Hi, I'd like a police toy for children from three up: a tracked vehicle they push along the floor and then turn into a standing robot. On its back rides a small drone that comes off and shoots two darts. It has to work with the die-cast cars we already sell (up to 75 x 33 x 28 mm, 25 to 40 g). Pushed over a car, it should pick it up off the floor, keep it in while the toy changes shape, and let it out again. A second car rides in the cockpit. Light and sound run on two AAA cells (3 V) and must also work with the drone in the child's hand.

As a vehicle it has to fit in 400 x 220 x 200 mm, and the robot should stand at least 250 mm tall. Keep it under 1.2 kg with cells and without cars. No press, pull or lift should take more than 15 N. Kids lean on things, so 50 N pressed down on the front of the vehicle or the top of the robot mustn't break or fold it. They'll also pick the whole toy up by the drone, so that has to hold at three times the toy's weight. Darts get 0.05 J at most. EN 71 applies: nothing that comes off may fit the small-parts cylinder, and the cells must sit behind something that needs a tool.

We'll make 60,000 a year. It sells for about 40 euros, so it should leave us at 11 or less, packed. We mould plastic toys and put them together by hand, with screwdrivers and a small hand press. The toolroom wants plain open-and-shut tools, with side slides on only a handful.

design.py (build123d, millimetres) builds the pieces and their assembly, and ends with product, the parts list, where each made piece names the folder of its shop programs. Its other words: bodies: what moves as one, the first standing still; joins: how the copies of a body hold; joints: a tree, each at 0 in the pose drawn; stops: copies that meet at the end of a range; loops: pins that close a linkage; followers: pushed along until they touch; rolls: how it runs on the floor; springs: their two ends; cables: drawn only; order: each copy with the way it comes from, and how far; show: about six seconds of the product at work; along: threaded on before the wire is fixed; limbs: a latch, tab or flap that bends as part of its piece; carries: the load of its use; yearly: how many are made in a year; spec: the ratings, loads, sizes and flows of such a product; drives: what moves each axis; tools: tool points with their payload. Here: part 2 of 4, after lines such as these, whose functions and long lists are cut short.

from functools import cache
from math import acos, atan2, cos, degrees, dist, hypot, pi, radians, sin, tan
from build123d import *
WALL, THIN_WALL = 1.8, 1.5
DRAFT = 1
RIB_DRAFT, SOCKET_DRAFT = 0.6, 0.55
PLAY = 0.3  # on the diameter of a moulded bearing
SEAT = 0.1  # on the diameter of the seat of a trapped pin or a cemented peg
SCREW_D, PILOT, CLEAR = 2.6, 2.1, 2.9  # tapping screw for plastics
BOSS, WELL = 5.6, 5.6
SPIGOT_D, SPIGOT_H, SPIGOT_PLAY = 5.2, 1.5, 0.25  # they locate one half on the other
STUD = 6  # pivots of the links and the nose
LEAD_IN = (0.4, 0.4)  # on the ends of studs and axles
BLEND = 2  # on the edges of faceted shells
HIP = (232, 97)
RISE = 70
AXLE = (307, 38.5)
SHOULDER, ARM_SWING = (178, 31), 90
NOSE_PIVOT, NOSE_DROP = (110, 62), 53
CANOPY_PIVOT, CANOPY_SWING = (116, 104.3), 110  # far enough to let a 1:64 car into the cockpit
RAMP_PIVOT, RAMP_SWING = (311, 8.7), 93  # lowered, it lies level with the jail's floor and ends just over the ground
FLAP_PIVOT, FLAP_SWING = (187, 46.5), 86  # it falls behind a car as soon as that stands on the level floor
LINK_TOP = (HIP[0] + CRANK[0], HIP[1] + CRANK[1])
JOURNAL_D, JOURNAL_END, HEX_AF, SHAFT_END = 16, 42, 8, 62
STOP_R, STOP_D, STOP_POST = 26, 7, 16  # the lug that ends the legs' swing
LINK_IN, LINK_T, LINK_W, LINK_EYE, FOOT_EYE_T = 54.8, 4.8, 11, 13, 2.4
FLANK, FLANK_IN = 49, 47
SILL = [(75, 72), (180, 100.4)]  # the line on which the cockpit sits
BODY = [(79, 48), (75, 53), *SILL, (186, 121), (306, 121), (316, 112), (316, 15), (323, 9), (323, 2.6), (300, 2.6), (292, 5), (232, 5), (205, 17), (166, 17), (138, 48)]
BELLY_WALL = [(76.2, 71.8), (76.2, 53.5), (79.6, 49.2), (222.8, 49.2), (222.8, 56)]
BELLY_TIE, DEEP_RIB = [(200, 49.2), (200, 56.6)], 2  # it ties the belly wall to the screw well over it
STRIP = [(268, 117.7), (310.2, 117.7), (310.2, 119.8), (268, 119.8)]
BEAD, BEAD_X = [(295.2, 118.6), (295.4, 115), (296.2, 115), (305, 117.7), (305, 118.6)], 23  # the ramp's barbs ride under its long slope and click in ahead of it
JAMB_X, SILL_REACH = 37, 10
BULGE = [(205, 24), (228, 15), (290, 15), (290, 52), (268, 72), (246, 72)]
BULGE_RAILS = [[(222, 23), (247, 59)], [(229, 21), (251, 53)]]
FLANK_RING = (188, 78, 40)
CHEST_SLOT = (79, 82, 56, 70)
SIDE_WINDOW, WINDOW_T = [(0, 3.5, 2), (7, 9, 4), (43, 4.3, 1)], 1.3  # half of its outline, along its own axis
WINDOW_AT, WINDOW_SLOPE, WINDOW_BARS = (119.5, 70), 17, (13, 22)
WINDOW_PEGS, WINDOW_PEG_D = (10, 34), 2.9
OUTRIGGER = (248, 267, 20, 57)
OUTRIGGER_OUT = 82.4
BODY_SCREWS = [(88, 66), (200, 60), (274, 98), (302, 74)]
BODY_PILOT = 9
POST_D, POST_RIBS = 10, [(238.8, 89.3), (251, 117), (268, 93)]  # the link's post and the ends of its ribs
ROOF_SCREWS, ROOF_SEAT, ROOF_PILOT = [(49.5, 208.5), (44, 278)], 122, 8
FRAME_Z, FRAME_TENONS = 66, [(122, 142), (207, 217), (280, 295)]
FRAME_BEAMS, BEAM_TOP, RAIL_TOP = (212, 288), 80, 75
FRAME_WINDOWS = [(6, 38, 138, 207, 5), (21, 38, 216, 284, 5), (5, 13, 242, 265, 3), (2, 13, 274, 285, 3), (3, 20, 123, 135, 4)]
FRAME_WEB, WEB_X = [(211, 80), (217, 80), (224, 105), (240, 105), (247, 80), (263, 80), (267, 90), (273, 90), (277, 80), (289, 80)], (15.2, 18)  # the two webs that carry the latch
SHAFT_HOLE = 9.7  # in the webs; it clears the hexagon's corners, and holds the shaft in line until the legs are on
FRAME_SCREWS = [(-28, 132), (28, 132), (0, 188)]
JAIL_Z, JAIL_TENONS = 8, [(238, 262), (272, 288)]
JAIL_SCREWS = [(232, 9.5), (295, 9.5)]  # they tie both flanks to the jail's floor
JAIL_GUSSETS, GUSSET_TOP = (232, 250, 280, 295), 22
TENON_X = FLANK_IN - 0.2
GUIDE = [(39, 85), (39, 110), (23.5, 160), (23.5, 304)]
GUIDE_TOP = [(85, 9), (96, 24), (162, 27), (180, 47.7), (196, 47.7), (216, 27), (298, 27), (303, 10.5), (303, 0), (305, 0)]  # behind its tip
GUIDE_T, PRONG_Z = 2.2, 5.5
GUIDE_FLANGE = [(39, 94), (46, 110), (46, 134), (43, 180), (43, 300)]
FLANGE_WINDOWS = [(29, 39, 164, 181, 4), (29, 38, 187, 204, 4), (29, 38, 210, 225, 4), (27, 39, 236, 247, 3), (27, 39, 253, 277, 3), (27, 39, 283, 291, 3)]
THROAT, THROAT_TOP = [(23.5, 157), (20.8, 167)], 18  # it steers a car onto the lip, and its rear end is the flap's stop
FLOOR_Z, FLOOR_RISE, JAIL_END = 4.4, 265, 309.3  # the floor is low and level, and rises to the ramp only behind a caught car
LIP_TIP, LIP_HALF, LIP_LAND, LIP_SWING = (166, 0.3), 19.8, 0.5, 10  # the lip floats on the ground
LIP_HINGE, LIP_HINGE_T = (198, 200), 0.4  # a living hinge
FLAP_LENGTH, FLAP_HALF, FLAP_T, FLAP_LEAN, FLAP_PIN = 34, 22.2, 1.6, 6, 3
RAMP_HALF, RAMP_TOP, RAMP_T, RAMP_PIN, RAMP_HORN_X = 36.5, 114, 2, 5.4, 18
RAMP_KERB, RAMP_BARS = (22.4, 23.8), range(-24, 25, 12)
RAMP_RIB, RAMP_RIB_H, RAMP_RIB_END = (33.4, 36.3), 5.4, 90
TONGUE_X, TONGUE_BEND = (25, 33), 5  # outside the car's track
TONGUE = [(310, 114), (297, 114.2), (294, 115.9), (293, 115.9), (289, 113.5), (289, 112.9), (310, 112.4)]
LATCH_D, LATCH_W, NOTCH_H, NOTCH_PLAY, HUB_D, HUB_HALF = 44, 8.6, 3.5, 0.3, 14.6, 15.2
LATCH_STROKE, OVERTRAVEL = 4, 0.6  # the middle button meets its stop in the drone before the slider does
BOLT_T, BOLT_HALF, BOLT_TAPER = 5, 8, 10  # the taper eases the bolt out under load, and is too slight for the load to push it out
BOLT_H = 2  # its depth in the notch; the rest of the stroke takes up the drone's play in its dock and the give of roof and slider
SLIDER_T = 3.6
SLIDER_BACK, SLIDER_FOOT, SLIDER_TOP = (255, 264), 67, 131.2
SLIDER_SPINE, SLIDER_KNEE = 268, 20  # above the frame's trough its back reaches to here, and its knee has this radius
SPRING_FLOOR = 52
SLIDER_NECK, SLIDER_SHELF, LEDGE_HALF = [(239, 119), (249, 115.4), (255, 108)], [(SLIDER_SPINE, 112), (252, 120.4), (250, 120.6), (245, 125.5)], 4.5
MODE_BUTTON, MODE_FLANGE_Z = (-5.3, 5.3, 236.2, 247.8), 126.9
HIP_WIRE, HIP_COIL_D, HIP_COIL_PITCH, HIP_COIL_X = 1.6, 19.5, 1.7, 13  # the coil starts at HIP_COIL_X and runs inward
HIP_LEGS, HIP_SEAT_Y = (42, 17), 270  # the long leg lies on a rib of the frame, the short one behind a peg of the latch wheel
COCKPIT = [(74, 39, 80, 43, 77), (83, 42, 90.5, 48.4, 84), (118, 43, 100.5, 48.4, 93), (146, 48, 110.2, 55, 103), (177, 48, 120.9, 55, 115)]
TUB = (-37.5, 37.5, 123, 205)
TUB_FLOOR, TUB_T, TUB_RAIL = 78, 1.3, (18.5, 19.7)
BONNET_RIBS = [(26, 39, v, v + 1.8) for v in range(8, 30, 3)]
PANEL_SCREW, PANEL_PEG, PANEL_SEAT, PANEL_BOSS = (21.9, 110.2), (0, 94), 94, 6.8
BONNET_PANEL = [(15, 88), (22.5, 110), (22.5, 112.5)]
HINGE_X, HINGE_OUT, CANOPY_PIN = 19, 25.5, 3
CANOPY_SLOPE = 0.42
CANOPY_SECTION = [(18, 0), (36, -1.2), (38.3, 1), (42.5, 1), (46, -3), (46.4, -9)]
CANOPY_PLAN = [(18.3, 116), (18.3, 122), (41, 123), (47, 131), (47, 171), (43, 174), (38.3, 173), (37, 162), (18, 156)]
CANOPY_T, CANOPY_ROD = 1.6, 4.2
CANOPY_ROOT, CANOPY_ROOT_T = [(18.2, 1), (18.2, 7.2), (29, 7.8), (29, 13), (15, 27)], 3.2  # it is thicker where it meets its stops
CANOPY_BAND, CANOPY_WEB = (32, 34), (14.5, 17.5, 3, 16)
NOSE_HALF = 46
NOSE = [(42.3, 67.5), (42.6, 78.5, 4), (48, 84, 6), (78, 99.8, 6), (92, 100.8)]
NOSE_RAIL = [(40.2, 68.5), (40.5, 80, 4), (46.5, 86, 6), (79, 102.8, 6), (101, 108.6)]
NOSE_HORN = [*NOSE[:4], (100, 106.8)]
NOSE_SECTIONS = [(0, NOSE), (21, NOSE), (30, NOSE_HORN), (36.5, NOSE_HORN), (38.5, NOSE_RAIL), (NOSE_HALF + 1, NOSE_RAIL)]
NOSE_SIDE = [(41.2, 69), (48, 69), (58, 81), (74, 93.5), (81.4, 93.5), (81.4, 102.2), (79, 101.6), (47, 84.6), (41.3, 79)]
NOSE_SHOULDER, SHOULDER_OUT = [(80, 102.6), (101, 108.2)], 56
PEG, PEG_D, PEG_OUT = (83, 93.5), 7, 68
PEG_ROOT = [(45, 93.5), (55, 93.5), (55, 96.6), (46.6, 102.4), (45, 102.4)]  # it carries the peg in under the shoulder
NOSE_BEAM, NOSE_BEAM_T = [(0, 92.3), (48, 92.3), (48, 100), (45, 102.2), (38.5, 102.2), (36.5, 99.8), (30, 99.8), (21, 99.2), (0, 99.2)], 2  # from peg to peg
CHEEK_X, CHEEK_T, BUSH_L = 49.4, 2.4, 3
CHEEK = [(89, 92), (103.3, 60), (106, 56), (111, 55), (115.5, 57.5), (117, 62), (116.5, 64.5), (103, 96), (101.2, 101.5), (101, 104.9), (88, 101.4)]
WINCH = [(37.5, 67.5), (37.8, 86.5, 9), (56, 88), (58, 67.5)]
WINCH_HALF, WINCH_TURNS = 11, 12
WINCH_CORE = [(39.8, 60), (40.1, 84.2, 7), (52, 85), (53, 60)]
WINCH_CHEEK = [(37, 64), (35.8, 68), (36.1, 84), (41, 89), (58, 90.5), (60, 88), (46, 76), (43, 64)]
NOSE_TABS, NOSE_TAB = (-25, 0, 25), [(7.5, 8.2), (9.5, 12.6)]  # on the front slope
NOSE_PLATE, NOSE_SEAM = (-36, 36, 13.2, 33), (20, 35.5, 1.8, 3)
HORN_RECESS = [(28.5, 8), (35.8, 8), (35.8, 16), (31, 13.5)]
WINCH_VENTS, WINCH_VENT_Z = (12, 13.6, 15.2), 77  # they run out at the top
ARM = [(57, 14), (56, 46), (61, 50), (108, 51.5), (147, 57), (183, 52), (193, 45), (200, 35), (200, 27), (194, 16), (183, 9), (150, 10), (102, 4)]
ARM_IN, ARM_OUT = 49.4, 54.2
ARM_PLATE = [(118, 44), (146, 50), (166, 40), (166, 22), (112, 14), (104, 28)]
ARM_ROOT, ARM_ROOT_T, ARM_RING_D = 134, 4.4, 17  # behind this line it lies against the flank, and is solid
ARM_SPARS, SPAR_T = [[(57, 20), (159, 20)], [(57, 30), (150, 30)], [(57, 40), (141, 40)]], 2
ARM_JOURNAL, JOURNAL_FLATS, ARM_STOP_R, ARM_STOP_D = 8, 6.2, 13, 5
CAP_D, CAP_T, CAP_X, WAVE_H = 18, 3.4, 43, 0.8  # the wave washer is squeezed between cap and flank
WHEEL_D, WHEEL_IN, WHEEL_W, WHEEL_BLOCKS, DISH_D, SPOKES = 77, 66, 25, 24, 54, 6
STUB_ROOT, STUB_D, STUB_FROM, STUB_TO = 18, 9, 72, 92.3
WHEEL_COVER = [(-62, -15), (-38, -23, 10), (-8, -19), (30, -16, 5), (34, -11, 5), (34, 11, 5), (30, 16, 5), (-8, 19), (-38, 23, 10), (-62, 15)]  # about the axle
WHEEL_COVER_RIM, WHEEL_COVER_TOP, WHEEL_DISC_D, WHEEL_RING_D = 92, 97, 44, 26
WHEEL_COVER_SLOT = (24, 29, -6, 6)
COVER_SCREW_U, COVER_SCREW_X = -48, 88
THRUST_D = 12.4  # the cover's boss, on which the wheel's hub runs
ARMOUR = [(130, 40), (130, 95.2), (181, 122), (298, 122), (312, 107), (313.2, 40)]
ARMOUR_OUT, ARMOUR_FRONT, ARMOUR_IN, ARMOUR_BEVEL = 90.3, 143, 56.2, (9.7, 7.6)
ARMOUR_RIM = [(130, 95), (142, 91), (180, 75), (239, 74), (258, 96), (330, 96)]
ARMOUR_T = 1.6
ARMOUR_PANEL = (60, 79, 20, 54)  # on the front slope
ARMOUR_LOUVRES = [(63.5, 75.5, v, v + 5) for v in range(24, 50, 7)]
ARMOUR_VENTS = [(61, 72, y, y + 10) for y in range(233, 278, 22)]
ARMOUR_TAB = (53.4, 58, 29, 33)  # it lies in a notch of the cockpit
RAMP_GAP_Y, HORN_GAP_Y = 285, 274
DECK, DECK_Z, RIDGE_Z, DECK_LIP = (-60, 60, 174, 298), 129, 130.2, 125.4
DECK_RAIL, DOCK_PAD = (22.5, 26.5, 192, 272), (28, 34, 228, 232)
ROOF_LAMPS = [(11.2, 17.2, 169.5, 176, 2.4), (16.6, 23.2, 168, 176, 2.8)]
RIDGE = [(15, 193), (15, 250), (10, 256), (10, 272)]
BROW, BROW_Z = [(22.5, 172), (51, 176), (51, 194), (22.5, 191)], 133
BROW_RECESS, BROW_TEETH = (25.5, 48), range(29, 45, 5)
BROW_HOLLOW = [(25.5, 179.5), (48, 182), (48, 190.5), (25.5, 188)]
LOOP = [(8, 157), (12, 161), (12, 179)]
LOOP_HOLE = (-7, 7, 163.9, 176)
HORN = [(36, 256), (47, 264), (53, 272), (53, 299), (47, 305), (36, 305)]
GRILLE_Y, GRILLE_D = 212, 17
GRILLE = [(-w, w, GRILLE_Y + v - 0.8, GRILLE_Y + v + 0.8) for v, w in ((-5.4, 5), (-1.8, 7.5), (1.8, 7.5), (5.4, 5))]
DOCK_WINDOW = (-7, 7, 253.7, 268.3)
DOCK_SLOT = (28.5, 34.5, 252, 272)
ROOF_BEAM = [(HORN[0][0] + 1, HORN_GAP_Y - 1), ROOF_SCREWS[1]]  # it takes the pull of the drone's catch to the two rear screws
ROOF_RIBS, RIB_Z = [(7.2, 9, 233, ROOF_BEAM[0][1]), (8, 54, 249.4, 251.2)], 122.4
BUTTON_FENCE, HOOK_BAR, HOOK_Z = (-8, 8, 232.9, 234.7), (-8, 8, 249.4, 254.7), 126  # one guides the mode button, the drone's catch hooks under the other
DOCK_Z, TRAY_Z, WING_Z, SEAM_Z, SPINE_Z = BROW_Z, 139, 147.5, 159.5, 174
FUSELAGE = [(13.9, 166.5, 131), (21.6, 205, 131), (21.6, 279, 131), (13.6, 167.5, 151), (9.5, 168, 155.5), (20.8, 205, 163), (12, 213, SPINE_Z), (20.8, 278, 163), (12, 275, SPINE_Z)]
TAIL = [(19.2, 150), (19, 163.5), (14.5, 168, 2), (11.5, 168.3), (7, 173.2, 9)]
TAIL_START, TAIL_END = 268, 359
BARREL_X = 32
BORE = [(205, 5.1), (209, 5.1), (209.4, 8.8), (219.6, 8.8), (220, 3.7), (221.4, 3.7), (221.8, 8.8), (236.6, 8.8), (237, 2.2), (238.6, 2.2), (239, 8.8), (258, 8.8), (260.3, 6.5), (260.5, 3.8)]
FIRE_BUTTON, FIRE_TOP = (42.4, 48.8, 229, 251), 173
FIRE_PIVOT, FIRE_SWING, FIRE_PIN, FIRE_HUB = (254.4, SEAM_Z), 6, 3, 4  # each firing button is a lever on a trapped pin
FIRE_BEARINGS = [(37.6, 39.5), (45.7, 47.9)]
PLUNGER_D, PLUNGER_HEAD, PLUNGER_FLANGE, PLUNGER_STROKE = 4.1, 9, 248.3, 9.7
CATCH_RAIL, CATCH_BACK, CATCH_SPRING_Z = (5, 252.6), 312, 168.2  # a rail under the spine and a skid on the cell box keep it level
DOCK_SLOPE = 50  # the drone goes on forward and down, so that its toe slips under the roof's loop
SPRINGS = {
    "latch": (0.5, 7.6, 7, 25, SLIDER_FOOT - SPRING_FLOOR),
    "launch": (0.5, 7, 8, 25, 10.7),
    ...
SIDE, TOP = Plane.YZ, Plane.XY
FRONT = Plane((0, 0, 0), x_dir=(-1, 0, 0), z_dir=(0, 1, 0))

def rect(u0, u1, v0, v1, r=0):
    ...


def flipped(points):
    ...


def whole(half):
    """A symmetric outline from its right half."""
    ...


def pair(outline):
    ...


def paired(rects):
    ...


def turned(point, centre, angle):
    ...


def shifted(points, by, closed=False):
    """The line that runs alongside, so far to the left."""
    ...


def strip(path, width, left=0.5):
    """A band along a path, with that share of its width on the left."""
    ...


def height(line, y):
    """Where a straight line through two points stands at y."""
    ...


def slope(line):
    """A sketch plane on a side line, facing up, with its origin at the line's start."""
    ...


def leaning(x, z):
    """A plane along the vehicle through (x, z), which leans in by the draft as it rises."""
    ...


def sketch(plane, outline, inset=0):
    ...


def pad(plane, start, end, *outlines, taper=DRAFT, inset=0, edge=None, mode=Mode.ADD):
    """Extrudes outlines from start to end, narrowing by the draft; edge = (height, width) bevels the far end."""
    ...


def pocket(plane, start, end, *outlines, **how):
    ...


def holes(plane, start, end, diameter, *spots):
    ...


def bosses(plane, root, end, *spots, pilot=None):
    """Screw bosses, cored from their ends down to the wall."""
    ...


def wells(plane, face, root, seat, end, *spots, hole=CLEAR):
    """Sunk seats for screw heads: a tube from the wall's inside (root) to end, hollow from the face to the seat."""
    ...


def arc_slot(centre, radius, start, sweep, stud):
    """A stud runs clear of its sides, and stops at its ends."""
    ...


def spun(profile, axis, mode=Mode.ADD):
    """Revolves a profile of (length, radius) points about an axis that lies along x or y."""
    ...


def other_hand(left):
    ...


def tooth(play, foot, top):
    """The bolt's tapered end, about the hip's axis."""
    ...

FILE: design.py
def make_latch_slider():
    """It reaches round the latch wheel from behind; its bolt rises into a notch from below, and both ends of the bolt bear in the frame."""
    (y, z), (front, back), half = HIP, SLIDER_BACK, BOLT_T / 2
    ledge, reach, head = z - LATCH_D / 2 - 0.6, y - LEDGE_HALF, (MODE_BUTTON[2] + MODE_BUTTON[3]) / 2
    outline = [(reach, SLIDER_FOOT), (y - 2.2, SLIDER_FOOT), (y - 2.2, SLIDER_FOOT - 5), (y + 2.2, SLIDER_FOOT - 5), (y + 2.2, SLIDER_FOOT), (back, SLIDER_FOOT, 2),
               (back, ledge - 1), (SLIDER_SPINE, ledge + 4), *SLIDER_SHELF, (head + 3, SLIDER_TOP), (head - 3, SLIDER_TOP), *SLIDER_NECK, (front, ledge, SLIDER_KNEE), (reach, ledge)]
    bolt = [(y - half, SLIDER_FOOT), (y + half, SLIDER_FOOT), *[(y + u, z + v) for u, v, *_ in tooth(0, ledge - z, BOLT_H - LATCH_D / 2)]]
    with BuildPart() as piece:
        pad(SIDE, 0, SLIDER_T / 2, outline)
        pad(SIDE, 0, BOLT_HALF, bolt, taper=RIB_DRAFT)
        pocket(SIDE, BOLT_HALF, 1, rect(y - half + 1.6, y + half - 1.6, SLIDER_FOOT + 1.8, ledge - 1), taper=RIB_DRAFT)
        mirror(about=SIDE)
    return piece.part


def make_mode_button():
    """It lies on the slider's head, and its flange is trapped under the roof."""
    under, head = RIDGE_Z - WALL, (MODE_BUTTON[2] + MODE_BUTTON[3]) / 2
    with BuildPart() as piece:
        pad(TOP, MODE_FLANGE_Z, under, rect(*MODE_BUTTON, 3), inset=-1.2)
        pad(TOP, under, DOCK_Z - 0.1, rect(*MODE_BUTTON, 3), edge=(0.6, 0.6))
        pocket(TOP, MODE_FLANGE_Z, SLIDER_TOP, rect(-SLIDER_T / 2, SLIDER_T / 2, head - 3, head + 3), inset=-PLAY / 2, taper=RIB_DRAFT)
    return piece.part


# ---- Lower body
def window_pegs():
    return [turned((WINDOW_AT[0] + along, WINDOW_AT[1]), WINDOW_AT, WINDOW_SLOPE) for along in WINDOW_PEGS]


def make_side_window():
    """It lies along x on the flank, with two bars across it; the same piece serves both sides."""
    with BuildPart() as piece:
        pad(TOP, 0, WINDOW_T, SIDE_WINDOW + [(u, -v, r) for u, v, r in reversed(SIDE_WINDOW)], edge=(0.4, 0.4))
        pad(TOP, WINDOW_T, WINDOW_T + 0.4, *[rect(u - 0.7, u + 0.7, 1 - half, half - 1) for u in WINDOW_BARS for half in [height(SIDE_WINDOW[1:], u)]], taper=30)
        pad(TOP, 0, FLANK_IN - FLANK, *[(u, 0, WINDOW_PEG_D) for u in WINDOW_PEGS], taper=0, edge=LEAD_IN)
    return piece.part


def nose_stops():
    """Two studs, 4 across, between which the nose's cheek swings."""
    back = shifted([CHEEK[7], CHEEK[6]], 2.03)
    front = shifted([turned(p, NOSE_PIVOT, NOSE_DROP) for p in (CHEEK[1], CHEEK[0])], 2.03)
    return [(a[0] + (b[0] - a[0]) * share, a[1] + (b[1] - a[1]) * share) for (a, b), share in ((back, 0.62), (front, 0.42))]


@cache
def body_shell():
    """The left half, before the holes for the roof's screws and for those that close the body."""
    cover_screw = (AXLE[0] + COVER_SCREW_U, AXLE[1])
    tenons = [(*t, FRAME_Z, FRAME_Z + WALL) for t in FRAME_TENONS] + [(*t, JAIL_Z, JAIL_Z + WALL) for t in JAIL_TENONS]
    sill_y = RAMP_PIVOT[0] + SILL_REACH
    sill_z = RAMP_PIVOT[1] - RAMP_T / 2 - SILL_REACH * tan(radians(RAMP_SWING - 90))
    tie = [(RAMP_PIVOT[0], sill_z - 3.4), (sill_y - 0.1, sill_z - 3.4), (sill_y - 0.1, sill_z - 0.1), (RAMP_PIVOT[0] + 3, sill_z + 1.5)]
    jambs = [rect(RAMP_PIVOT[0] - 1, RAMP_PIVOT[0] + 1, *z) for z in ((RAMP_PIVOT[1], AXLE[1] - 9), (AXLE[1] + 9, RAMP_TOP))]
    post_ribs = [strip([LINK_TOP, end], 2) for end in POST_RIBS]
    with BuildPart() as shell:
        pad(SIDE, FLANK_IN, FLANK, BODY)
        # outside: the flank's bulge, rails and ring, the outrigger and the stub axle
        pad(SIDE, FLANK, FLANK + 3, BULGE, taper=45)
        pad(SIDE, FLANK + 3, FLANK + 4.8, *[strip(r, 3.4) for r in BULGE_RAILS], taper=20)
        pocket(SIDE, FLANK, FLANK - 0.7, rect(*CHEST_SLOT, 1.2), taper=10)
        with BuildPart(mode=Mode.SUBTRACT):
            pad(SIDE, FLANK, FLANK - 0.5, FLANK_RING, taper=20)
            pocket(SIDE, FLANK - 0.5, FLANK, FLANK_RING, inset=1.6, taper=20)
        pad(SIDE, FLANK, OUTRIGGER_OUT, rect(*OUTRIGGER, 4))
        pad(SIDE, FLANK, STUB_FROM, (*AXLE, STUB_ROOT), taper=3)
        pad(SIDE, STUB_FROM, STUB_TO, (*AXLE, STUB_D), taper=RIB_DRAFT, edge=LEAD_IN)
        pad(SIDE, FLANK, LINK_IN - 0.2, (*LINK_TOP, POST_D))
        pad(SIDE, LINK_IN - 0.2, LINK_IN + LINK_T + 0.2, (*LINK_TOP, STUD), taper=0, edge=LEAD_IN)
        pad(SIDE, FLANK, CHEEK_X + CHEEK_T + 0.2, *[(*s, 4) for s in nose_stops()], taper=0)
        pad(SIDE, OUTRIGGER_OUT, COVER_SCREW_X, (*cover_screw, BOSS + 0.2))
        # cored from inside
        pocket(SIDE, FLANK_IN, FLANK + 1, BULGE, inset=0.9, taper=45)
        pocket(SIDE, FLANK_IN, OUTRIGGER_OUT - WALL, rect(*OUTRIGGER, 4), inset=WALL)
        pocket(SIDE, FLANK_IN, STUB_FROM - WALL, (*AXLE, STUB_ROOT), inset=2, taper=3)
        pocket(SIDE, STUB_FROM - WALL, STUB_TO - 8, (*AXLE, STUB_D - 4), taper=RIB_DRAFT)
        pad(SIDE, FLANK_IN, FLANK_IN - 1.6, (*LINK_TOP, POST_D + 8), taper=20)
        pad(SIDE, FLANK_IN, JOURNAL_END - 1, (*LINK_TOP, POST_D), *post_ribs)
        pocket(SIDE, JOURNAL_END - 1, FLANK - 0.5, (*LINK_TOP, POST_D - 4))
        # walls that reach the middle, the ramp's jamb and sill, mortises for the frame and the jail
        pad(SIDE, FLANK_IN, 0, strip(BELLY_WALL, DEEP_RIB), strip(BELLY_TIE, DEEP_RIB), STRIP, taper=RIB_DRAFT)
        pad(SIDE, FLANK_IN, BEAD_X, BEAD, taper=RIB_DRAFT)
        pad(SIDE, FLANK_IN, JAMB_X, *jambs, (*RAMP_PIVOT, RAMP_PIN + 4), tie, taper=RIB_DRAFT)
        pad(SIDE, FLANK_IN, JAMB_X - 4, rect(sill_y - 3.2, sill_y + 0.1, sill_z - 3.6, sill_z + 0.1), taper=RIB_DRAFT)
        holes(SIDE, JAMB_X - 0.1, FLANK_IN, RAMP_PIN + PLAY, RAMP_PIVOT)
        pad(SIDE, FLANK_IN, FLANK_IN - 3, *[rect(*t) for t in tenons], inset=-1.8)
        pocket(SIDE, FLANK_IN - 3, FLANK_IN, *[rect(*t) for t in tenons], inset=-0.1, taper=0)
        # bearings and stop slots
        pad(SIDE, FLANK_IN, JOURNAL_END, (*HIP, JOURNAL_D + 5.5))
        pocket(SIDE, FLANK, JOURNAL_END, (*HIP, JOURNAL_D + PLAY), taper=RIB_DRAFT)
        holes(SIDE, FLANK, FLANK_IN, ARM_JOURNAL + PLAY, SHOULDER)
        holes(SIDE, FLANK, FLANK_IN, CLEAR, *JAIL_SCREWS)
        holes(SIDE, FLANK, FLANK_IN, WINDOW_PEG_D + SEAT, *window_pegs())
        extrude(arc_slot(HIP, STOP_R, 180, RISE, STOP_D), FLANK - FLANK_IN + 3, mode=Mode.SUBTRACT)
        extrude(arc_slot(SHOULDER, ARM_STOP_R, 0, ARM_SWING, ARM_STOP_D), FLANK - FLANK_IN, mode=Mode.SUBTRACT)
        pad(SIDE, FLANK_IN, JOURNAL_END - 0.5, (*NOSE_PIVOT, BOSS + 0.2))
        for x, y in ROOF_SCREWS:
            seat = rect(y - 3, y + 3, ROOF_SEAT - 10, ROOF_SEAT)
            pad(SIDE, FLANK_IN, min(x - 3, FLANK_IN - 1), seat, taper=RIB_DRAFT)
            pad(SIDE, FLANK_IN, max(x + 3, FLANK + 0.5), seat, taper=RIB_DRAFT)
        holes(SIDE, JOURNAL_END - 1, STUB_TO, PILOT, NOSE_PIVOT, LINK_TOP, AXLE, cover_screw)
    return shell.part


@cache
def body_half(left):
    """A half with its wells for the screws that close the body: their heads sit in the right half, and the left half's spigots enter it."""
    with BuildPart() as half:
        add(body_shell())
        wells(SIDE, FLANK, FLANK_IN, BODY_PILOT if left else SPIGOT_H + WALL, 0, *BODY_SCREWS, hole=PILOT if left else CLEAR)
        if left:
            pad(SIDE, 0, -SPIGOT_H, *[(*s, SPIGOT_D) for s in BODY_SCREWS], edge=LEAD_IN)
            holes(SIDE, 0, -SPIGOT_H, PILOT, *BODY_SCREWS)
        else:
            pocket(SIDE, 0, SPIGOT_H, *[(*s, SPIGOT_D + SPIGOT_PLAY) for s in BODY_SCREWS])
            mirror(about=Plane.YZ, mode=Mode.REPLACE)
    return half.part


def make_left_body():
    with BuildPart() as piece:
        add(body_half(True))
        holes(TOP, ROOF_SEAT + 1, ROOF_SEAT - ROOF_PILOT, PILOT, *ROOF_SCREWS)
    return piece.part


def make_right_body():
    with BuildPart() as piece:
        add(body_half(False))
        holes(TOP, ROOF_SEAT + 1, ROOF_SEAT - ROOF_PILOT, PILOT, *flipped(ROOF_SCREWS))
    return piece.part


@cache
def frame_shell():
    """The jail's ceiling, before the holes for the hip shaft. It carries the cockpit, guides the latch and takes the legs' torque to the flanks."""
    top, half, (y, z) = FRAME_Z + WALL, FLANK_IN - 4.5, HIP
    deck = rect(-half, half, FRAME_TENONS[0][0] - 4, FRAME_TENONS[-1][1] + 1, 4)
    stop, cup = SLIDER_FOOT - LATCH_STROKE - OVERTRAVEL, SPRINGS["latch"][1]
    trough = rect(-SLIDER_T / 2 - 0.25, SLIDER_T / 2 + 0.25, y - LEDGE_HALF - 0.5, SLIDER_BACK[1] + 0.5)
    jaws, jaw_top = rect(-BOLT_HALF - 0.5, BOLT_HALF + 0.5, y - BOLT_T / 2 - 0.2, y + BOLT_T / 2 + 0.2), z - LATCH_D / 2 - 0.6
    with BuildPart() as shell:
        pad(TOP, FRAME_Z, top + 3, deck)
        pocket(TOP, top + 3, top, deck, inset=1.6)
        pad(TOP, FRAME_Z, top, *[rect(-TENON_X, TENON_X, *t) for t in FRAME_TENONS], taper=0)
        pocket(TOP, top, FRAME_Z, *paired(FRAME_WINDOWS))
        # two webs between two cross beams, and between the webs the rib on which the hip springs lie
        with BuildPart():
            pad(TOP, top, BEAM_TOP, *[rect(-half + 1, half - 1, v - 1, v + 1) for v in FRAME_BEAMS], taper=RIB_DRAFT)
            pocket(FRONT, FRAME_BEAMS[0] - 2, FRAME_BEAMS[1] + 2, *pair([(WEB_X[1] + 4, BEAM_TOP), (half, top + 3), (half, BEAM_TOP)]), taper=0)
        with BuildPart():
            pad(TOP, top, FRAME_WEB[2][1], *pair(rect(*WEB_X, *FRAME_BEAMS)), taper=RIB_DRAFT)
            pocket(SIDE, -half, half, [*FRAME_WEB, (FRAME_WEB[-1][0], ROOF_SEAT), (FRAME_WEB[0][0], ROOF_SEAT)], taper=0)
        pad(TOP, top, z - (HIP_COIL_D + HIP_WIRE) / 2, rect(-WEB_X[0] - 1, WEB_X[0] + 1, HIP_SEAT_Y - 1.2, HIP_SEAT_Y + 1.2), taper=RIB_DRAFT)
        # the bolt runs between two jaws, the slider in a trough whose floor is its stop, and its spring stands in a cup
        pad(TOP, top, jaw_top, rect(-WEB_X[0] - 1, WEB_X[0] + 1, jaws[0][1] - 3, jaws[2][1] + 3), taper=RIB_DRAFT)
        pocket(TOP, jaw_top, top, *pair(rect(BOLT_HALF + 2.3, WEB_X[0] - 0.8, jaws[0][1], jaws[2][1])), taper=RIB_DRAFT)
        pad(TOP, FRAME_Z, stop - WALL, trough, jaws, inset=-WALL)
        pad(TOP, FRAME_Z, SPRING_FLOOR - WALL, (0, y, cup + 4.6))
        pocket(TOP, jaw_top, stop, trough, jaws, taper=RIB_DRAFT)
        pocket(TOP, jaw_top, SPRING_FLOOR, (0, y, cup + 1), taper=RIB_DRAFT)
        # a rail along each edge ties the front beam to the front tenon
        pad(TOP, top, RAIL_TOP, *pair(rect(half - 1.9, half - 0.2, FRAME_TENONS[0][0] + 1, FRAME_BEAMS[0] + 3)), taper=RIB_DRAFT)
        holes(TOP, FRAME_Z, top, CLEAR, *FRAME_SCREWS)
    return shell.part


def make_frame():
    with BuildPart() as piece:
        add(frame_shell())
        holes(SIDE, -WEB_X[1], WEB_X[1], SHAFT_HOLE, HIP)
    return piece.part


# ---- Jail
@cache
def scoop_shell():
    """The jail's floor with its floating lip and the two long prongs that steer a car in, before its screw holes."""
    (tip, low), (root, behind), (side, end), ahead = LIP_TIP, LIP_HINGE, GUIDE[3], GUIDE[0][1] - 5
    under, flange, reach, throat = FLOOR_Z - WALL, PRONG_Z + GUIDE_T, GUIDE_FLANGE[-1][0], THROAT[1][0]
    lip, rise = [(tip, low + LIP_LAND), (root, FLOOR_Z)], [(FLOOR_RISE, under), (JAIL_END, JAIL_Z)]
    section = [*lip, (FLOOR_RISE, FLOOR_Z), (JAIL_END, JAIL_Z + WALL), rise[1], rise[0], (behind + 3, under), (behind, FLOOR_Z - LIP_HINGE_T), (root, FLOOR_Z - LIP_HINGE_T),
               (root - 1.5, height(lip, root - 1.5) - WALL), (tip + 11, low), (tip, low)]
    flap_stop = FLAP_PIVOT[0] + (FLAP_PIVOT[1] - THROAT_TOP) * tan(radians(FLAP_LEAN)) - FLAP_T / 2 + (THROAT_TOP - PRONG_Z) * tan(radians(RIB_DRAFT)) - 0.03
    with BuildPart() as shell:
        # walls, each with a flange along its foot that takes knocks from the side
        pad(TOP, PRONG_Z, GUIDE_TOP[3][1], strip(GUIDE, GUIDE_T), taper=RIB_DRAFT)
        pocket(SIDE, 0, FLANK, [(ahead, GUIDE_TOP[0][1]), *GUIDE_TOP, (GUIDE_TOP[-1][0], FRAME_Z), (ahead, FRAME_Z)], taper=0)
        pad(TOP, PRONG_Z, flange, [*GUIDE_FLANGE, (side, GUIDE_FLANGE[-1][1]), GUIDE[2], GUIDE[1]], taper=0)
        pocket(TOP, flange, PRONG_Z, *[rect(*window) for window in FLANGE_WINDOWS])
        pad(TOP, PRONG_Z, THROAT_TOP, [*THROAT, (throat, flap_stop), (side, flap_stop)], taper=RIB_DRAFT)
        with BuildPart():
            pad(TOP, PRONG_Z, under, [(throat, tip + 2), (throat, behind + 3), (side - GUIDE_T / 2, behind + 3), (side - GUIDE_T / 2, end), (side + GUIDE_T / 2, end), (side + GUIDE_T / 2, tip + 2)], taper=0)
            pocket(SIDE, 0, FLANK, [(tip + 2, PRONG_Z), (tip + 14, under), (tip + 2, under)], [*rise, (JAIL_END, under)], taper=0)
        # floor and lip
        with BuildPart():
            pad(SIDE, 0, side, section, taper=0)
            with BuildPart(mode=Mode.INTERSECT):
                pad(TOP, 0, THROAT_TOP, [(0, tip), (LIP_HALF, tip, 3), (LIP_HALF, behind + 3), (side, behind + 3), (side, JAIL_END), (0, JAIL_END)], taper=0)
        pocket(SIDE, 0, side - GUIDE_T / 2 + 0.1, [*rise, (JAIL_END, under)], taper=0)
        # tenons and screw bosses, with gussets that carry the prongs' leverage out to them
        for t in JAIL_TENONS:
            pad(TOP, flange, JAIL_Z + WALL, rect(reach - 2, reach, *t), taper=0)
            pad(TOP, JAIL_Z, JAIL_Z + WALL, rect(reach, TENON_X, *t), taper=0)
        for y, z in JAIL_SCREWS:
            pad(TOP, PRONG_Z, z + BOSS / 2, rect(FLANK_IN - 11, FLANK_IN + 0.04, y - 3, y + 3), taper=RIB_DRAFT)
        with BuildPart():
            pad(TOP, flange, GUSSET_TOP, *[rect(side, reach - 1, y - 0.9, y + 0.9) for y in JAIL_GUSSETS])
            pocket(FRONT, behind, end, flipped([(side + 2, GUSSET_TOP), (reach, JAIL_Z + WALL), (reach, GUSSET_TOP)]), taper=0)
        y, z, r = *FLAP_PIVOT, (FLAP_PIN + PLAY) / 2
        pocket(SIDE, 0, FLANK, [(y - r, z - r, r - 0.1), (y + r, z - r, r - 0.1), (y + r + 0.1, z + 5), (y - r - 0.1, z + 5)], taper=0)
        mirror(about=SIDE)
    return shell.part


def make_scoop():
    with BuildPart() as piece:
        add(scoop_shell())
        for side in (1, -1):
            pocket(SIDE, side * FLANK, side * (FLANK_IN - BODY_PILOT), *[(*s, PILOT + 0.1) for s in JAIL_SCREWS], taper=RIB_DRAFT)
    return piece.part


def make_flap():
    """It hangs from its pins along -z and lets a car in but not out."""
    with BuildPart() as piece:
        pad(FRONT, -FLAP_T / 2, FLAP_T / 2, rect(-FLAP_HALF, FLAP_HALF, -FLAP_LENGTH, 0), taper=0)
        spun([(-FLAP_HALF - 4.5, 1), (-FLAP_HALF - 4, FLAP_PIN / 2), (FLAP_HALF + 4, FLAP_PIN / 2), (FLAP_HALF + 4.5, 1)], Axis.X)
    return piece.part


def make_ramp():
    y, z = RAMP_PIVOT
    front, back = y - RAMP_T / 2, y + RAMP_T / 2
    with BuildPart() as piece:
        pad(FRONT, front, back, rect(-RAMP_HALF, RAMP_HALF, z, RAMP_TOP), taper=0)
        # the pins stop short of the car's track
        hub = [(RAMP_KERB[0] + 1, RAMP_T / 2 - 0.1), (RAMP_KERB[1] + 2, RAMP_PIN / 2), (RAMP_HALF + 6, RAMP_PIN / 2), (RAMP_HALF + 6.5, RAMP_PIN / 2 - 0.5)]
        spun(flipped(hub) + hub, Axis((0, y, z), (1, 0, 0)))
        # two horns to pull it by, kerbs and edge ribs inside, bars outside
        pad(FRONT, front, back + 1, *pair([(RAMP_HORN_X - 2, RAMP_TOP - 2), (RAMP_HORN_X + 2, RAMP_TOP - 2), (RAMP_HORN_X + 0.8, RAMP_TOP + 8), (RAMP_HORN_X - 0.8, RAMP_TOP + 8)]), taper=0)
        pad(FRONT, front, front - 3, *pair(rect(*RAMP_KERB, z + 8, RAMP_TOP - 8)), taper=2)
        with BuildPart():
            pad(FRONT, front, front - RAMP_RIB_H, *pair(rect(*RAMP_RIB, z - 1, RAMP_RIB_END)))
            pocket(SIDE, -RAMP_HALF, RAMP_HALF, [(front - RAMP_RIB_H, z + 2 * SILL_REACH), (front - 0.5, RAMP_RIB_END), (front - RAMP_RIB_H, RAMP_RIB_END)], taper=0)
        pad(FRONT, back, back + 0.8, *[rect(x - 2, x + 2, z + 14, RAMP_TOP - 16, 1.5) for x in RAMP_BARS], taper=15)
        # the catch: two tongues whose barbs click behind the bead under the body's rear strip
        with BuildPart():
            pad(SIDE, -TONGUE_X[1], TONGUE_X[1], TONGUE, taper=0)
            with BuildPart(mode=Mode.INTERSECT):
                pad(FRONT, back, TONGUE[4][0], *pair(rect(*TONGUE_X, RAMP_TOP - 5, RAMP_TOP + 5)))
    return piece.part


# ---- Cockpit
BONNET = [COCKPIT[1][0:3:2], COCKPIT[2][0:3:2]]
RIM = [COCKPIT[2][0:3:2], COCKPIT[4][0:3:2]]


def cockpit_body(wall):
    sections = []
    for y, top_x, top_z, side_x, side_z in COCKPIT:
        y += wall * 1.4 if y == COCKPIT[0][0] else wall * 0.4 if y == COCKPIT[1][0] else 0
        sections.append(sketch(FRONT.offset(y), whole([(side_x + (side_z - 60) * tan(radians(DRAFT)), 60), (side_x, side_z, 4), (top_x, top_z, 4)]), wall))
    loft(sections, ruled=True)
    split(bisect_by=Plane((0, COCKPIT[0][0] + 1 + wall * 1.2, SILL[0][1]), z_dir=(0, -1, 0.03)), keep=Keep.BOTTOM)


@cache
def make_cockpit():
    tub, (y, z) = rect(*TUB, 6), CANOPY_PIVOT
    with BuildPart() as piece:
        cockpit_body(0)
        with BuildPart(mode=Mode.SUBTRACT):
            cockpit_body(THIN_WALL)
        split(bisect_by=slope(SILL), keep=Keep.TOP)
        # the recess for a small car runs on under the roof
        with BuildPart():
            pad(TOP, COCKPIT[-1][2], TUB_FLOOR - TUB_T, tub, inset=-TUB_T)
            split(bisect_by=slope(RIM).offset(-0.5), keep=Keep.BOTTOM)
        pocket(TOP, COCKPIT[-1][2] + 1, TUB_FLOOR, tub)
        pad(TOP, TUB_FLOOR, TUB_FLOOR + 2.5, *pair(rect(*TUB_RAIL, TUB[2] + 4, TUB[3] - 4)), taper=3)
        bosses(TOP, TUB_FLOOR - TUB_T, FRAME_Z + WALL, *FRAME_SCREWS)
        # ribbed panels on the bonnet, a seat for the bonnet panel, and saddles for the canopy's pins
        pad(slope(BONNET), 0, 0.6, *paired(BONNET_RIBS), taper=30)
        with BuildPart():
            pad(TOP, BONNET[1][1], PANEL_SEAT - WALL, *[(*s, PANEL_BOSS + 4.2) for s in whole([PANEL_SCREW])])
            split(bisect_by=slope(BONNET).offset(-WALL / 2), keep=Keep.BOTTOM)
        pad(TOP, height(BONNET, y) - 1, z - (CANOPY_PIN + PLAY) / 2, *pair(rect(HINGE_X + 0.2, HINGE_OUT - 2.1, y - 1.5, y + 1.5)))
        pocket(TOP, z, PANEL_SEAT, *[(*s, PANEL_BOSS + 0.6) for s in whole([PANEL_SCREW])])
        pocket(TOP, z, TUB_FLOOR, (*PANEL_PEG, 3.7))
        holes(TOP, PANEL_SEAT, PANEL_SEAT - WALL, CLEAR, *whole([PANEL_SCREW]))
        # a notch on each side for the armour's tab
        front, back = (slope(ARMOUR[1:3]).from_local_coords((0, v, -WALL / 2)) for v in ARMOUR_TAB[2:])
        pocket(TOP, DECK_Z, front.Z - 2, *pair(rect(ARMOUR_TAB[0], ARMOUR_TAB[1], front.Y, back.Y)), inset=-1.2)
    return piece.part


def make_bonnet_panel():
    """It lies on the bonnet, and its two blocks, each screwed from below, hold the canopy's pins."""
    y, z = CANOPY_PIVOT
    r, ground = (CANOPY_PIN + PLAY) / 2, slope(BONNET)
    horn = turned((y + 7.6, z + 3.65), CANOPY_PIVOT, CANOPY_SWING)
    block = [(y - 9.6, 95), (y - 9.2, z - 0.5), (horn[0] - 2.5, horn[1] - 0.6), horn, turned((y + 4.4, z + 2.2), CANOPY_PIVOT, CANOPY_SWING), (y + 1.5, z + 3.2), (y + 3.5, z + 1.8), (y + 3.9, 95)]
    with BuildPart() as piece:
        pad(TOP, 85, 105, whole(BONNET_PANEL))
        split(bisect_by=ground.offset(1.8), keep=Keep.BOTTOM)
        with BuildPart():
            pad(SIDE, HINGE_X, HINGE_OUT, block, taper=0)
            with BuildPart(mode=Mode.INTERSECT):
                pad(TOP, 95, 115, rect(HINGE_X, HINGE_OUT, y - 10, y + 10))
            pocket(SIDE, HINGE_X, HINGE_OUT - 1.8, [(y - r - 0.1, 95), (y + r + 0.1, 95), (y + r, z + r, r - 0.1), (y - r, z + r, r - 0.1)], taper=0)
            mirror(about=SIDE)
        split(bisect_by=ground, keep=Keep.TOP)
        pad(TOP, height(BONNET, PANEL_SCREW[1]) + 1.1, PANEL_SEAT + 0.1, *[(*s, PANEL_BOSS) for s in whole([PANEL_SCREW])])
        pocket(TOP, PANEL_SEAT, z - 2.5, *[(*s, PILOT + 0.06) for s in whole([PANEL_SCREW])], taper=RIB_DRAFT)
        pad(TOP, height(BONNET, PANEL_PEG[1]) + 0.6, PANEL_SEAT - 4, (*PANEL_PEG, 3))
    return piece.part

def make_canopy():
    y, z = CANOPY_PIVOT
    section = strip(flipped(CANOPY_SECTION) + CANOPY_SECTION, CANOPY_T, left=0)
    with BuildPart() as piece:
        extrude(sketch(FRONT.offset(y), [(u, v + z + 0.5) for u, v, _ in section]), 70, dir=(0, 1, CANOPY_SLOPE))
        with BuildPart(mode=Mode.INTERSECT):
            pad(TOP, 95, 135, whole(CANOPY_PLAN), taper=0)
        split(bisect_by=slope(RIM), keep=Keep.TOP)
        spun([(-HINGE_OUT + 2.1, CANOPY_PIN / 2), (-HINGE_X + 0.3, CANOPY_PIN / 2), (-HINGE_X + 0.4, CANOPY_ROD / 2), (HINGE_X - 0.4, CANOPY_ROD / 2), (HINGE_X - 0.3, CANOPY_PIN / 2), (HINGE_OUT - 2.1, CANOPY_PIN / 2)], Axis((0, y, z), (1, 0, 0)))
        # a raised band along the rear edge and two webs at the hinge
        glass = slope([(y, z + 0.5), (y + 1, z + 0.5 + CANOPY_SLOPE)])
        (front, back), band = CANOPY_BAND, [CANOPY_SECTION[0], (CANOPY_SECTION[1][0] - 1, height(CANOPY_SECTION[:2], CANOPY_SECTION[1][0] - 1))]
        extrude(sketch(FRONT.offset(y + front), [(u, v + z + 0.5 + front * CANOPY_SLOPE) for u, v, _ in strip(flipped(band) + band, 1)]), back - front, dir=(0, 1, CANOPY_SLOPE))
        pad(glass, -1.1, -CANOPY_ROOT_T, whole(CANOPY_ROOT), taper=30)
        pad(glass, 0, 0.9, *pair(rect(*CANOPY_WEB)), taper=30)
    return piece.part


# ---- Nose
@cache
def nose_shell():
    """The nose before the pivot holes of its cheeks."""
    face = slope(NOSE[2:4])
    with BuildPart() as shell:
        loft([sketch(SIDE.offset(x), strip(line, WALL + 0.2, left=0)) for x, line in NOSE_SECTIONS], ruled=True)
        with BuildPart():
            pad(SIDE, NOSE_HALF - 3, NOSE_HALF + 1, NOSE_SIDE, taper=0)
            split(bisect_by=leaning(NOSE_HALF - WALL, NOSE_SIDE[2][1]), keep=Keep.TOP)
        split(bisect_by=leaning(NOSE_HALF, NOSE_SIDE[2][1]), keep=Keep.BOTTOM)
        # shoulder, peg and cheek
        with BuildPart():
            loft([sketch(FRONT.offset(y), strip([(-NOSE_HALF + 1, z), (-NOSE_HALF - 1, z), (0.4 - SHOULDER_OUT, z - 5.5), (-SHOULDER_OUT, PEG[1] - 1)], WALL + 0.2, left=1)) for y, z in NOSE_SHOULDER], ruled=True)
            split(bisect_by=TOP.offset(PEG[1]), keep=Keep.TOP)
        with BuildPart():
            pad(FRONT, PEG[0] - PEG_D, PEG[0] + PEG_D, flipped(PEG_ROOT), taper=0)
            with BuildPart(mode=Mode.INTERSECT):
                pad(SIDE, 0, SHOULDER_OUT, [turned(p, PEG, -RIB_DRAFT) for p in rect(PEG[0] - PEG_D / 2 - 0.05, PEG[0] + PEG_D / 2 + 0.05, PEG[1] - 1, NOSE_RAIL[-1][1])], taper=0)
        with BuildPart():
            pad(FRONT, PEG[0] - PEG_D, PEG[0], flipped(NOSE_BEAM), taper=0)
            with BuildPart(mode=Mode.INTERSECT):
                pad(TOP, NOSE_BEAM[0][1], NOSE_RAIL[-1][1], rect(-1, SHOULDER_OUT, PEG[0] - PEG_D / 2 + 0.95, PEG[0] - PEG_D / 2 + 0.95 + NOSE_BEAM_T), taper=-RIB_DRAFT)
        spun([(PEG_ROOT[0][0] + 2, PEG_D / 2), (PEG_OUT - 0.8, PEG_D / 2), (PEG_OUT, PEG_D / 2 - 0.8)], Axis((0, *PEG), (1, 0, 0)))
        pocket(TOP, PEG[1] - PEG_D / 2, PEG[1] + 0.8, rect(SHOULDER_OUT + 3, PEG_OUT - WALL, PEG[0] - 0.8, PEG[0] + 0.8))
        with BuildPart():
            pad(SIDE, CHEEK_X, CHEEK_X + CHEEK_T, CHEEK, taper=0)
            with BuildPart(mode=Mode.INTERSECT):
                pad(TOP, CHEEK[9][1], 50, rect(CHEEK_X, CHEEK_X + CHEEK_T, 80, 125), taper=RIB_DRAFT)
        # winch drum with its turns of rope, between two brackets
        pitch = 2 * WINCH_HALF / WINCH_TURNS
        with BuildPart():
            for k in range(WINCH_TURNS // 2):
                pad(SIDE, (k + 0.5) * pitch, k * pitch, WINCH, taper=30)
                pad(SIDE, (k + 0.5) * pitch, (k + 1) * pitch, WINCH, taper=30)
            with BuildPart():
                pad(SIDE, WINCH_HALF - 1, WINCH_HALF + 7, WINCH_CHEEK, taper=0, edge=(1.7, 1.2))
                with BuildPart(mode=Mode.INTERSECT):
                    for start, end, taper in ((67, 60, DRAFT), (67, 69, 0), (69, 95, DRAFT)):
                        pad(TOP, start, end, rect(WINCH_HALF - 0.6, WINCH_HALF + 6.8, 30, 65), taper=taper)
            pocket(SIDE, 0, WINCH_HALF + 7, [(NOSE[0][0] + 1, 50), (NOSE[1][0] + 1, NOSE[1][1] - 0.5), (NOSE[2][0] + 0.5, NOSE[2][1] - 1), (70, height(NOSE[2:4], 70) - 1), (70, 50)], taper=0)
        with BuildPart(mode=Mode.SUBTRACT):
            pad(SIDE, 0, WINCH_HALF + 6, WINCH_CORE, taper=0)
            split(bisect_by=leaning(WINCH_HALF + 4.5, WINCH_CORE[1][1]), keep=Keep.BOTTOM)
        pocket(TOP, WINCH_CHEEK[4][1], WINCH_VENT_Z, *[rect(x - 0.5, x + 0.5, WINCH_CHEEK[1][0] - 2, WINCH_CHEEK[2][0] + 0.6) for x in WINCH_VENTS], taper=RIB_DRAFT)
        pocket(slope(NOSE_HORN[3:]), 0.1, -0.7, HORN_RECESS, taper=25)
        pocket(face, 0, -0.35, rect(*NOSE_SEAM), taper=35)
        mirror(about=SIDE)
        pad(face, 0, 0.9, *[[(x + u, v) for u, v in whole(NOSE_TAB)] for x in NOSE_TABS], taper=35)
        pocket(face, 0, -0.35, rect(*NOSE_PLATE), taper=35)
    return shell.part


def make_nose():
    with BuildPart() as piece:
        add(nose_shell())
        holes(SIDE, -FLANK - 5, FLANK + 5, STUD + PLAY, NOSE_PIVOT)
    return piece.part


def make_pivot_bush():
    """The nose turns on two of these, which washer-head screws clamp to the flanks."""
    with BuildPart() as piece:
        Cylinder(STUD / 2, BUSH_L, align=(Align.CENTER, Align.CENTER, Align.MIN))
        Hole(2.7 / 2)
    return piece.part


# ---- Arms
@cache
def make_left_arm():
    floor, root, stop = ARM_OUT - WALL, ARM_OUT - ARM_ROOT_T, (SHOULDER[0] + ARM_STOP_R, SHOULDER[1])
    y, z = SHOULDER
    with BuildPart() as piece:
        pad(SIDE, ARM_IN, ARM_OUT, ARM, edge=(1, 1))
        with BuildPart(mode=Mode.SUBTRACT):
            pad(SIDE, ARM_IN, floor, ARM, inset=WALL)
            pocket(TOP, 0, FRAME_Z, [(floor, ARM_ROOT - 8), (root, ARM_ROOT), (root, HIP[0]), (floor, HIP[0])], taper=0)
        pocket(SIDE, ARM_OUT, ARM_OUT - 0.3, ARM_PLATE, taper=30)
        # the hand is a lip turned inward
        pad(SIDE, ARM_IN, NOSE_HALF + 1, strip([ARM[0], ARM[1], ARM[2]], WALL, left=0), taper=0)
        pad(SIDE, floor, FLANK_IN + 0.2, *[strip(spar, SPAR_T) for spar in ARM_SPARS])
        with BuildPart():
            pad(SIDE, root, FLANK, (*SHOULDER, ARM_RING_D))
            pocket(SIDE, FLANK, root, (*SHOULDER, ARM_RING_D), inset=1.7)
        # two flats on the journal's end turn the cap with it, so that the screw stays tight
        pad(SIDE, root, CAP_X + WALL, (*SHOULDER, ARM_JOURNAL), taper=RIB_DRAFT, edge=LEAD_IN)
        pocket(SIDE, CAP_X, FLANK_IN - 0.4, *[rect(y - 5, y + 5, *sorted((z + s * JOURNAL_FLATS / 2, z + s * 5))) for s in (-1, 1)], taper=0)
        holes(SIDE, CAP_X, ARM_OUT - 1.4, PILOT, SHOULDER)
        pad(SIDE, root, FLANK_IN + 0.2, (*stop, ARM_STOP_D), taper=RIB_DRAFT)
    return piece.part


def make_right_arm():
    return other_hand(make_left_arm())


def make_shoulder_cap():
    """It presses the wave washer against the flank."""
    with BuildPart() as piece:
        pad(TOP, 0, CAP_T, (0, 0, CAP_D), taper=0)
        with BuildPart(mode=Mode.SUBTRACT):
            pad(TOP, WALL, CAP_T, (0, 0, ARM_JOURNAL + SEAT), taper=0)
            with BuildPart(mode=Mode.INTERSECT):
                pad(TOP, WALL, CAP_T, rect(-JOURNAL_FLATS / 2, JOURNAL_FLATS / 2, -CAP_D, CAP_D), inset=-SEAT, taper=0)
        holes(TOP, 0, WALL, CLEAR, (0, 0))
    return piece.part


# ---- Rear wheels
def make_wheel():
    """Its axis is z, its open side down."""
    r, web, hub = WHEEL_D / 2, WHEEL_W - 5, STUB_FROM + PLAY - WHEEL_IN
    groove = rect(r - 1, r + 2, -1, 1)
    with BuildPart() as piece:
        pad(TOP, 0, WHEEL_W, (0, 0, WHEEL_D), taper=RIB_DRAFT, edge=(2.5, 2))
        pocket(TOP, WHEEL_W, 2, *[[turned(p, (0, 0), (k + 0.5) * 360 / WHEEL_BLOCKS) for p in groove] for k in range(WHEEL_BLOCKS)], inset=-0.4)
        pocket(TOP, WHEEL_W, web, (0, 0, DISH_D), taper=15)
        with BuildPart(mode=Mode.SUBTRACT):
            pad(TOP, 0, WHEEL_W - WALL, (0, 0, WHEEL_D - 4.6), taper=RIB_DRAFT, edge=(1.5, 1.2))
            pocket(TOP, WHEEL_W, web - WALL, (0, 0, DISH_D + 4), taper=15)
        pad(TOP, web, WHEEL_W - 1.5, *[[turned(p, (0, 0), k * 360 / SPOKES) for p in rect(6, DISH_D / 2, -1.2, 1.2)] for k in range(SPOKES)], taper=5)
        pad(TOP, web, STUB_TO - PLAY - WHEEL_IN, (0, 0, STUB_D + 5))
        pad(TOP, web - WALL, hub, (0, 0, STUB_D + 5))
        pocket(TOP, hub, WHEEL_W + 2, (0, 0, STUB_D + PLAY), taper=RIB_DRAFT)
    return piece.part


def make_wheel_cover():
    """Drawn about the axle; the same piece serves both sides."""
    top, rim, screw = WHEEL_COVER_TOP, WHEEL_COVER_RIM, (COVER_SCREW_U, 0)
    nose = Plane((OUTRIGGER_OUT + 2.5, WHEEL_COVER[0][0], 0), z_dir=(1, -0.7, 0))
    with BuildPart() as piece:
        pad(SIDE, OUTRIGGER_OUT, top, WHEEL_COVER, edge=(3, 3))
        split(bisect_by=nose, keep=Keep.BOTTOM)
        pad(SIDE, rim, top + 1.5, (0, 0, WHEEL_DISC_D), edge=(2, 2))
        with BuildPart(mode=Mode.SUBTRACT):
            pad(SIDE, OUTRIGGER_OUT, top - WALL, WHEEL_COVER, inset=WALL, edge=(2, 2))
            split(bisect_by=nose.offset(-WALL), keep=Keep.BOTTOM)
            pad(SIDE, rim, top - 0.5, (0, 0, WHEEL_DISC_D), inset=WALL, edge=(1.2, 1.2))
        pocket(SIDE, OUTRIGGER_OUT, rim, rect(-WHEEL_D / 2 - 1, 50, -40, 40), taper=10)
        with BuildPart(mode=Mode.SUBTRACT):
            pad(SIDE, top + 1.5, top + 0.9, (0, 0, WHEEL_RING_D + 1.4), taper=20)
            pocket(SIDE, top + 0.9, top + 1.5, (0, 0, WHEEL_RING_D - 1.4), taper=20)
        pocket(SIDE, top, rim, rect(*WHEEL_COVER_SLOT), taper=2)
        # the front screw lies in a square recess
        pad(SIDE, OUTRIGGER_OUT + 8.2, COVER_SCREW_X, (*screw, WELL + 3.2))
        with BuildPart():
            pad(SIDE, top - 1, COVER_SCREW_X + 2.4, rect(COVER_SCREW_U - 7, COVER_SCREW_U + 8, -8.5, 8.5))
            split(bisect_by=nose.offset(-1), keep=Keep.BOTTOM)
        pocket(SIDE, top, COVER_SCREW_X + 4.4, rect(COVER_SCREW_U - 14, COVER_SCREW_U + 6, -6.5, 6.5), taper=2)
        pocket(SIDE, top, COVER_SCREW_X + WALL, (*screw, WELL + 0.2))
        holes(SIDE, COVER_SCREW_X, top, CLEAR, screw)
        pad(SIDE, top - 0.5, STUB_TO, (0, 0, THRUST_D))
        wells(SIDE, top + 1.5, top - 0.5, STUB_TO + WALL, STUB_TO, (0, 0))
    return piece.part


# ---- Roof
def armour(wall):
    """The shoulder armour, or with a wall the room inside it."""
    with BuildPart() as body:
        pad(SIDE, 0, ARMOUR_OUT + 1.4 - wall * 0.3, ARMOUR, taper=0, inset=wall, edge=ARMOUR_BEVEL)
        split(bisect_by=leaning(ARMOUR_OUT - wall, ARMOUR[2][1] - ARMOUR_BEVEL[1]), keep=Keep.BOTTOM)
        mirror(about=SIDE)
        fillet([e for e in body.edges() if e.bounding_box().max.Z > ARMOUR_RIM[-1][1] + 4], 2 * BLEND - wall)
    return body.part


@cache
def make_roof():
    front, roof_z, under = slope(ARMOUR[1:3]), ARMOUR[2][1], DECK_Z - WALL
    lip, brow_front, ahead, behind = DECK_LIP, BROW[:2], ARMOUR[0][0] - 10, ARMOUR_RIM[-1][0]
    with BuildPart() as piece:
        add(armour(0))
        pad(TOP, roof_z - 5, DECK_Z, rect(*DECK), edge=(4, 4))
        pad(TOP, lip, BROW_Z, *pair(BROW), edge=(2.5, 2.5))
        pad(TOP, roof_z - 6, DECK_Z + 1.2, *pair(HORN), edge=(1.6, 1.6))
        pad(TOP, DECK_Z, RIDGE_Z, whole(RIDGE), *pair(rect(*DECK_RAIL)), taper=35)
        with BuildPart(mode=Mode.SUBTRACT):
            add(armour(ARMOUR_T))
            pad(TOP, roof_z - 8, under, rect(*DECK), inset=WALL, edge=(3, 3))
            pad(TOP, roof_z - 8, DECK_Z - 0.8, *pair(HORN), inset=WALL + 0.4)
            pad(TOP, under, RIDGE_Z - WALL, whole(RIDGE), inset=1.5, taper=10)
            pad(TOP, under, BROW_Z - WALL, *pair(BROW_HOLLOW), taper=5)
        # the rim, and the openings for the legs, the cockpit and the ramp
        pocket(SIDE, -ARMOUR_OUT - 5, ARMOUR_OUT + 5, [(ahead, 0), (ahead, ARMOUR_RIM[0][1]), *ARMOUR_RIM, (behind, 0)], taper=0)
        split(bisect_by=Plane((0, ARMOUR_FRONT, 100), z_dir=(0, -1, 0.03)), keep=Keep.BOTTOM)
        pocket(TOP, 90, lip, rect(-ARMOUR_IN - 0.6, ARMOUR_IN + 0.6, ahead, ARMOUR[2][0] - 1), taper=0)
        pad(front, 0, -ARMOUR_T, *pair(rect(*ARMOUR_TAB)), taper=0)
        pocket(TOP, 90, ROOF_SEAT + 0.4, rect(-FLANK - 1.2, FLANK + 1.2, RAMP_GAP_Y, behind))
        pocket(TOP, DECK_Z + 2, ROOF_SEAT, rect(-HORN[0][0] + 0.2, HORN[0][0] - 0.2, HORN_GAP_Y, behind))
        # brows with their teeth, the tow loop and four lamps
        recess = [(x, LOOP[0][1]) for x in BROW_RECESS] + [(x, height(brow_front, x) + 3.6) for x in BROW_RECESS[::-1]]
        pocket(TOP, BROW_Z, under, *pair(recess), taper=3)
        pad(TOP, under, BROW_Z - 1.6, *paired([(x - 1.2, x + 1.2, height(brow_front, x) + 1, height(brow_front, x) + 4.4) for x in BROW_TEETH]), taper=6)
        pad(TOP, lip, DECK_Z + 0.3, whole(LOOP), edge=(1.2, 1.2))
        pad(TOP, lip, DECK_Z - 0.6, *paired(ROOF_LAMPS), edge=(1.2, 1.2))
        # the drone's dock
        pad(TOP, DECK_Z, BROW_Z + 1, *pair(rect(*DOCK_PAD)), taper=6)
        pad(TOP, RIDGE_Z - WALL, RIB_Z, *paired(ROOF_RIBS), rect(*BUTTON_FENCE), strip(flipped(ROOF_BEAM) + ROOF_BEAM, THIN_WALL), taper=RIB_DRAFT)
        pad(TOP, RIDGE_Z - WALL, HOOK_Z, rect(*HOOK_BAR))
        pocket(TOP, RIDGE_Z + 1, lip, rect(*LOOP_HOLE), rect(*DOCK_WINDOW), *pair(rect(*DOCK_SLOT)), inset=-0.1)
        pocket(TOP, RIDGE_Z, under, rect(*MODE_BUTTON, 3), inset=-0.25, taper=0)
        pocket(TOP, RIDGE_Z, RIDGE_Z - 0.4, (0, GRILLE_Y, GRILLE_D + 1), taper=20)
        pocket(TOP, RIDGE_Z, under, *[rect(*slot) for slot in GRILLE], taper=0)
        wells(TOP, DECK_Z + 1.2, under + 1.4, ROOF_SEAT + WALL, ROOF_SEAT, *whole(ROOF_SCREWS))
        # vents and louvred panels on the armour
        pad(TOP, roof_z, roof_z + 1.4, *paired(ARMOUR_VENTS), taper=40)
        pad(front, 0, 1, *pair(rect(*ARMOUR_PANEL)), taper=35)
        pocket(front, 1, 0.3, *paired(ARMOUR_LOUVRES), taper=35)
    return piece.part


# ---- Drone
NOSE_TOP = [FUSELAGE[4][1:], FUSELAGE[6][1:]]
BARRELS = [Axis((x, 0, SEAM_Z), (0, 1, 0)) for x in (BARREL_X, -BARREL_X)]
BELLY_FLOOR = WING_Z + WALL
FIRE_Y = (FIRE_BUTTON[2] + FIRE_BUTTON[3]) / 2
FIRE_X = (FIRE_BUTTON[0] + FIRE_BUTTON[1]) / 2
FIRE_REACH = FIRE_PIVOT[0] - FIRE_BUTTON[2]
CATCH_SEAT = CATCH_BACK + SPRINGS["catch"][4]


def below(y, z, drop):
    """The point that lies so much lower on the drone's way into its dock."""
    return y - drop / tan(radians(DOCK_SLOPE)), z - drop


def tail(section, wall):
    with BuildPart() as body:
        pad(FRONT, TAIL_START, TAIL_END + 1 - wall, whole(section), taper=0, inset=wall, edge=None if wall else (3, 1.6))
        split(bisect_by=Plane((0, TAIL_END - wall, SEAM_Z), z_dir=(0, 1, 0.08 if section is TAIL else -0.08)), keep=Keep.BOTTOM)
    return body.part


def plunger_guides(way):
    ribs = [rect(BARREL_X + side * 3.2 - 0.8, BARREL_X + side * 3.2 + 0.8, BORE[9][0], PLUNGER_FLANGE + 6) for side in (-1, 1)]
    pad(TOP, SEAM_Z + way * 9, SEAM_Z + way * 4, *ribs, *[flipped(r) for r in ribs], taper=RIB_DRAFT)


def fire_bearing(k, root):
    """Half of the inner (0) or outer (1) bearing of the left firing button, before its seat is cut."""
    pad(TOP, root, SEAM_Z, rect(*FIRE_BEARINGS[k], FIRE_BUTTON[3] + 0.5, FIRE_PIVOT[0] + 3.2), taper=RIB_DRAFT)


def fire_seats():
    for side in (1, -1):
        holes(SIDE, side * FIRE_BEARINGS[0][0], side * FIRE_BEARINGS[1][1], FIRE_PIN + 2 * SEAT, FIRE_PIVOT)
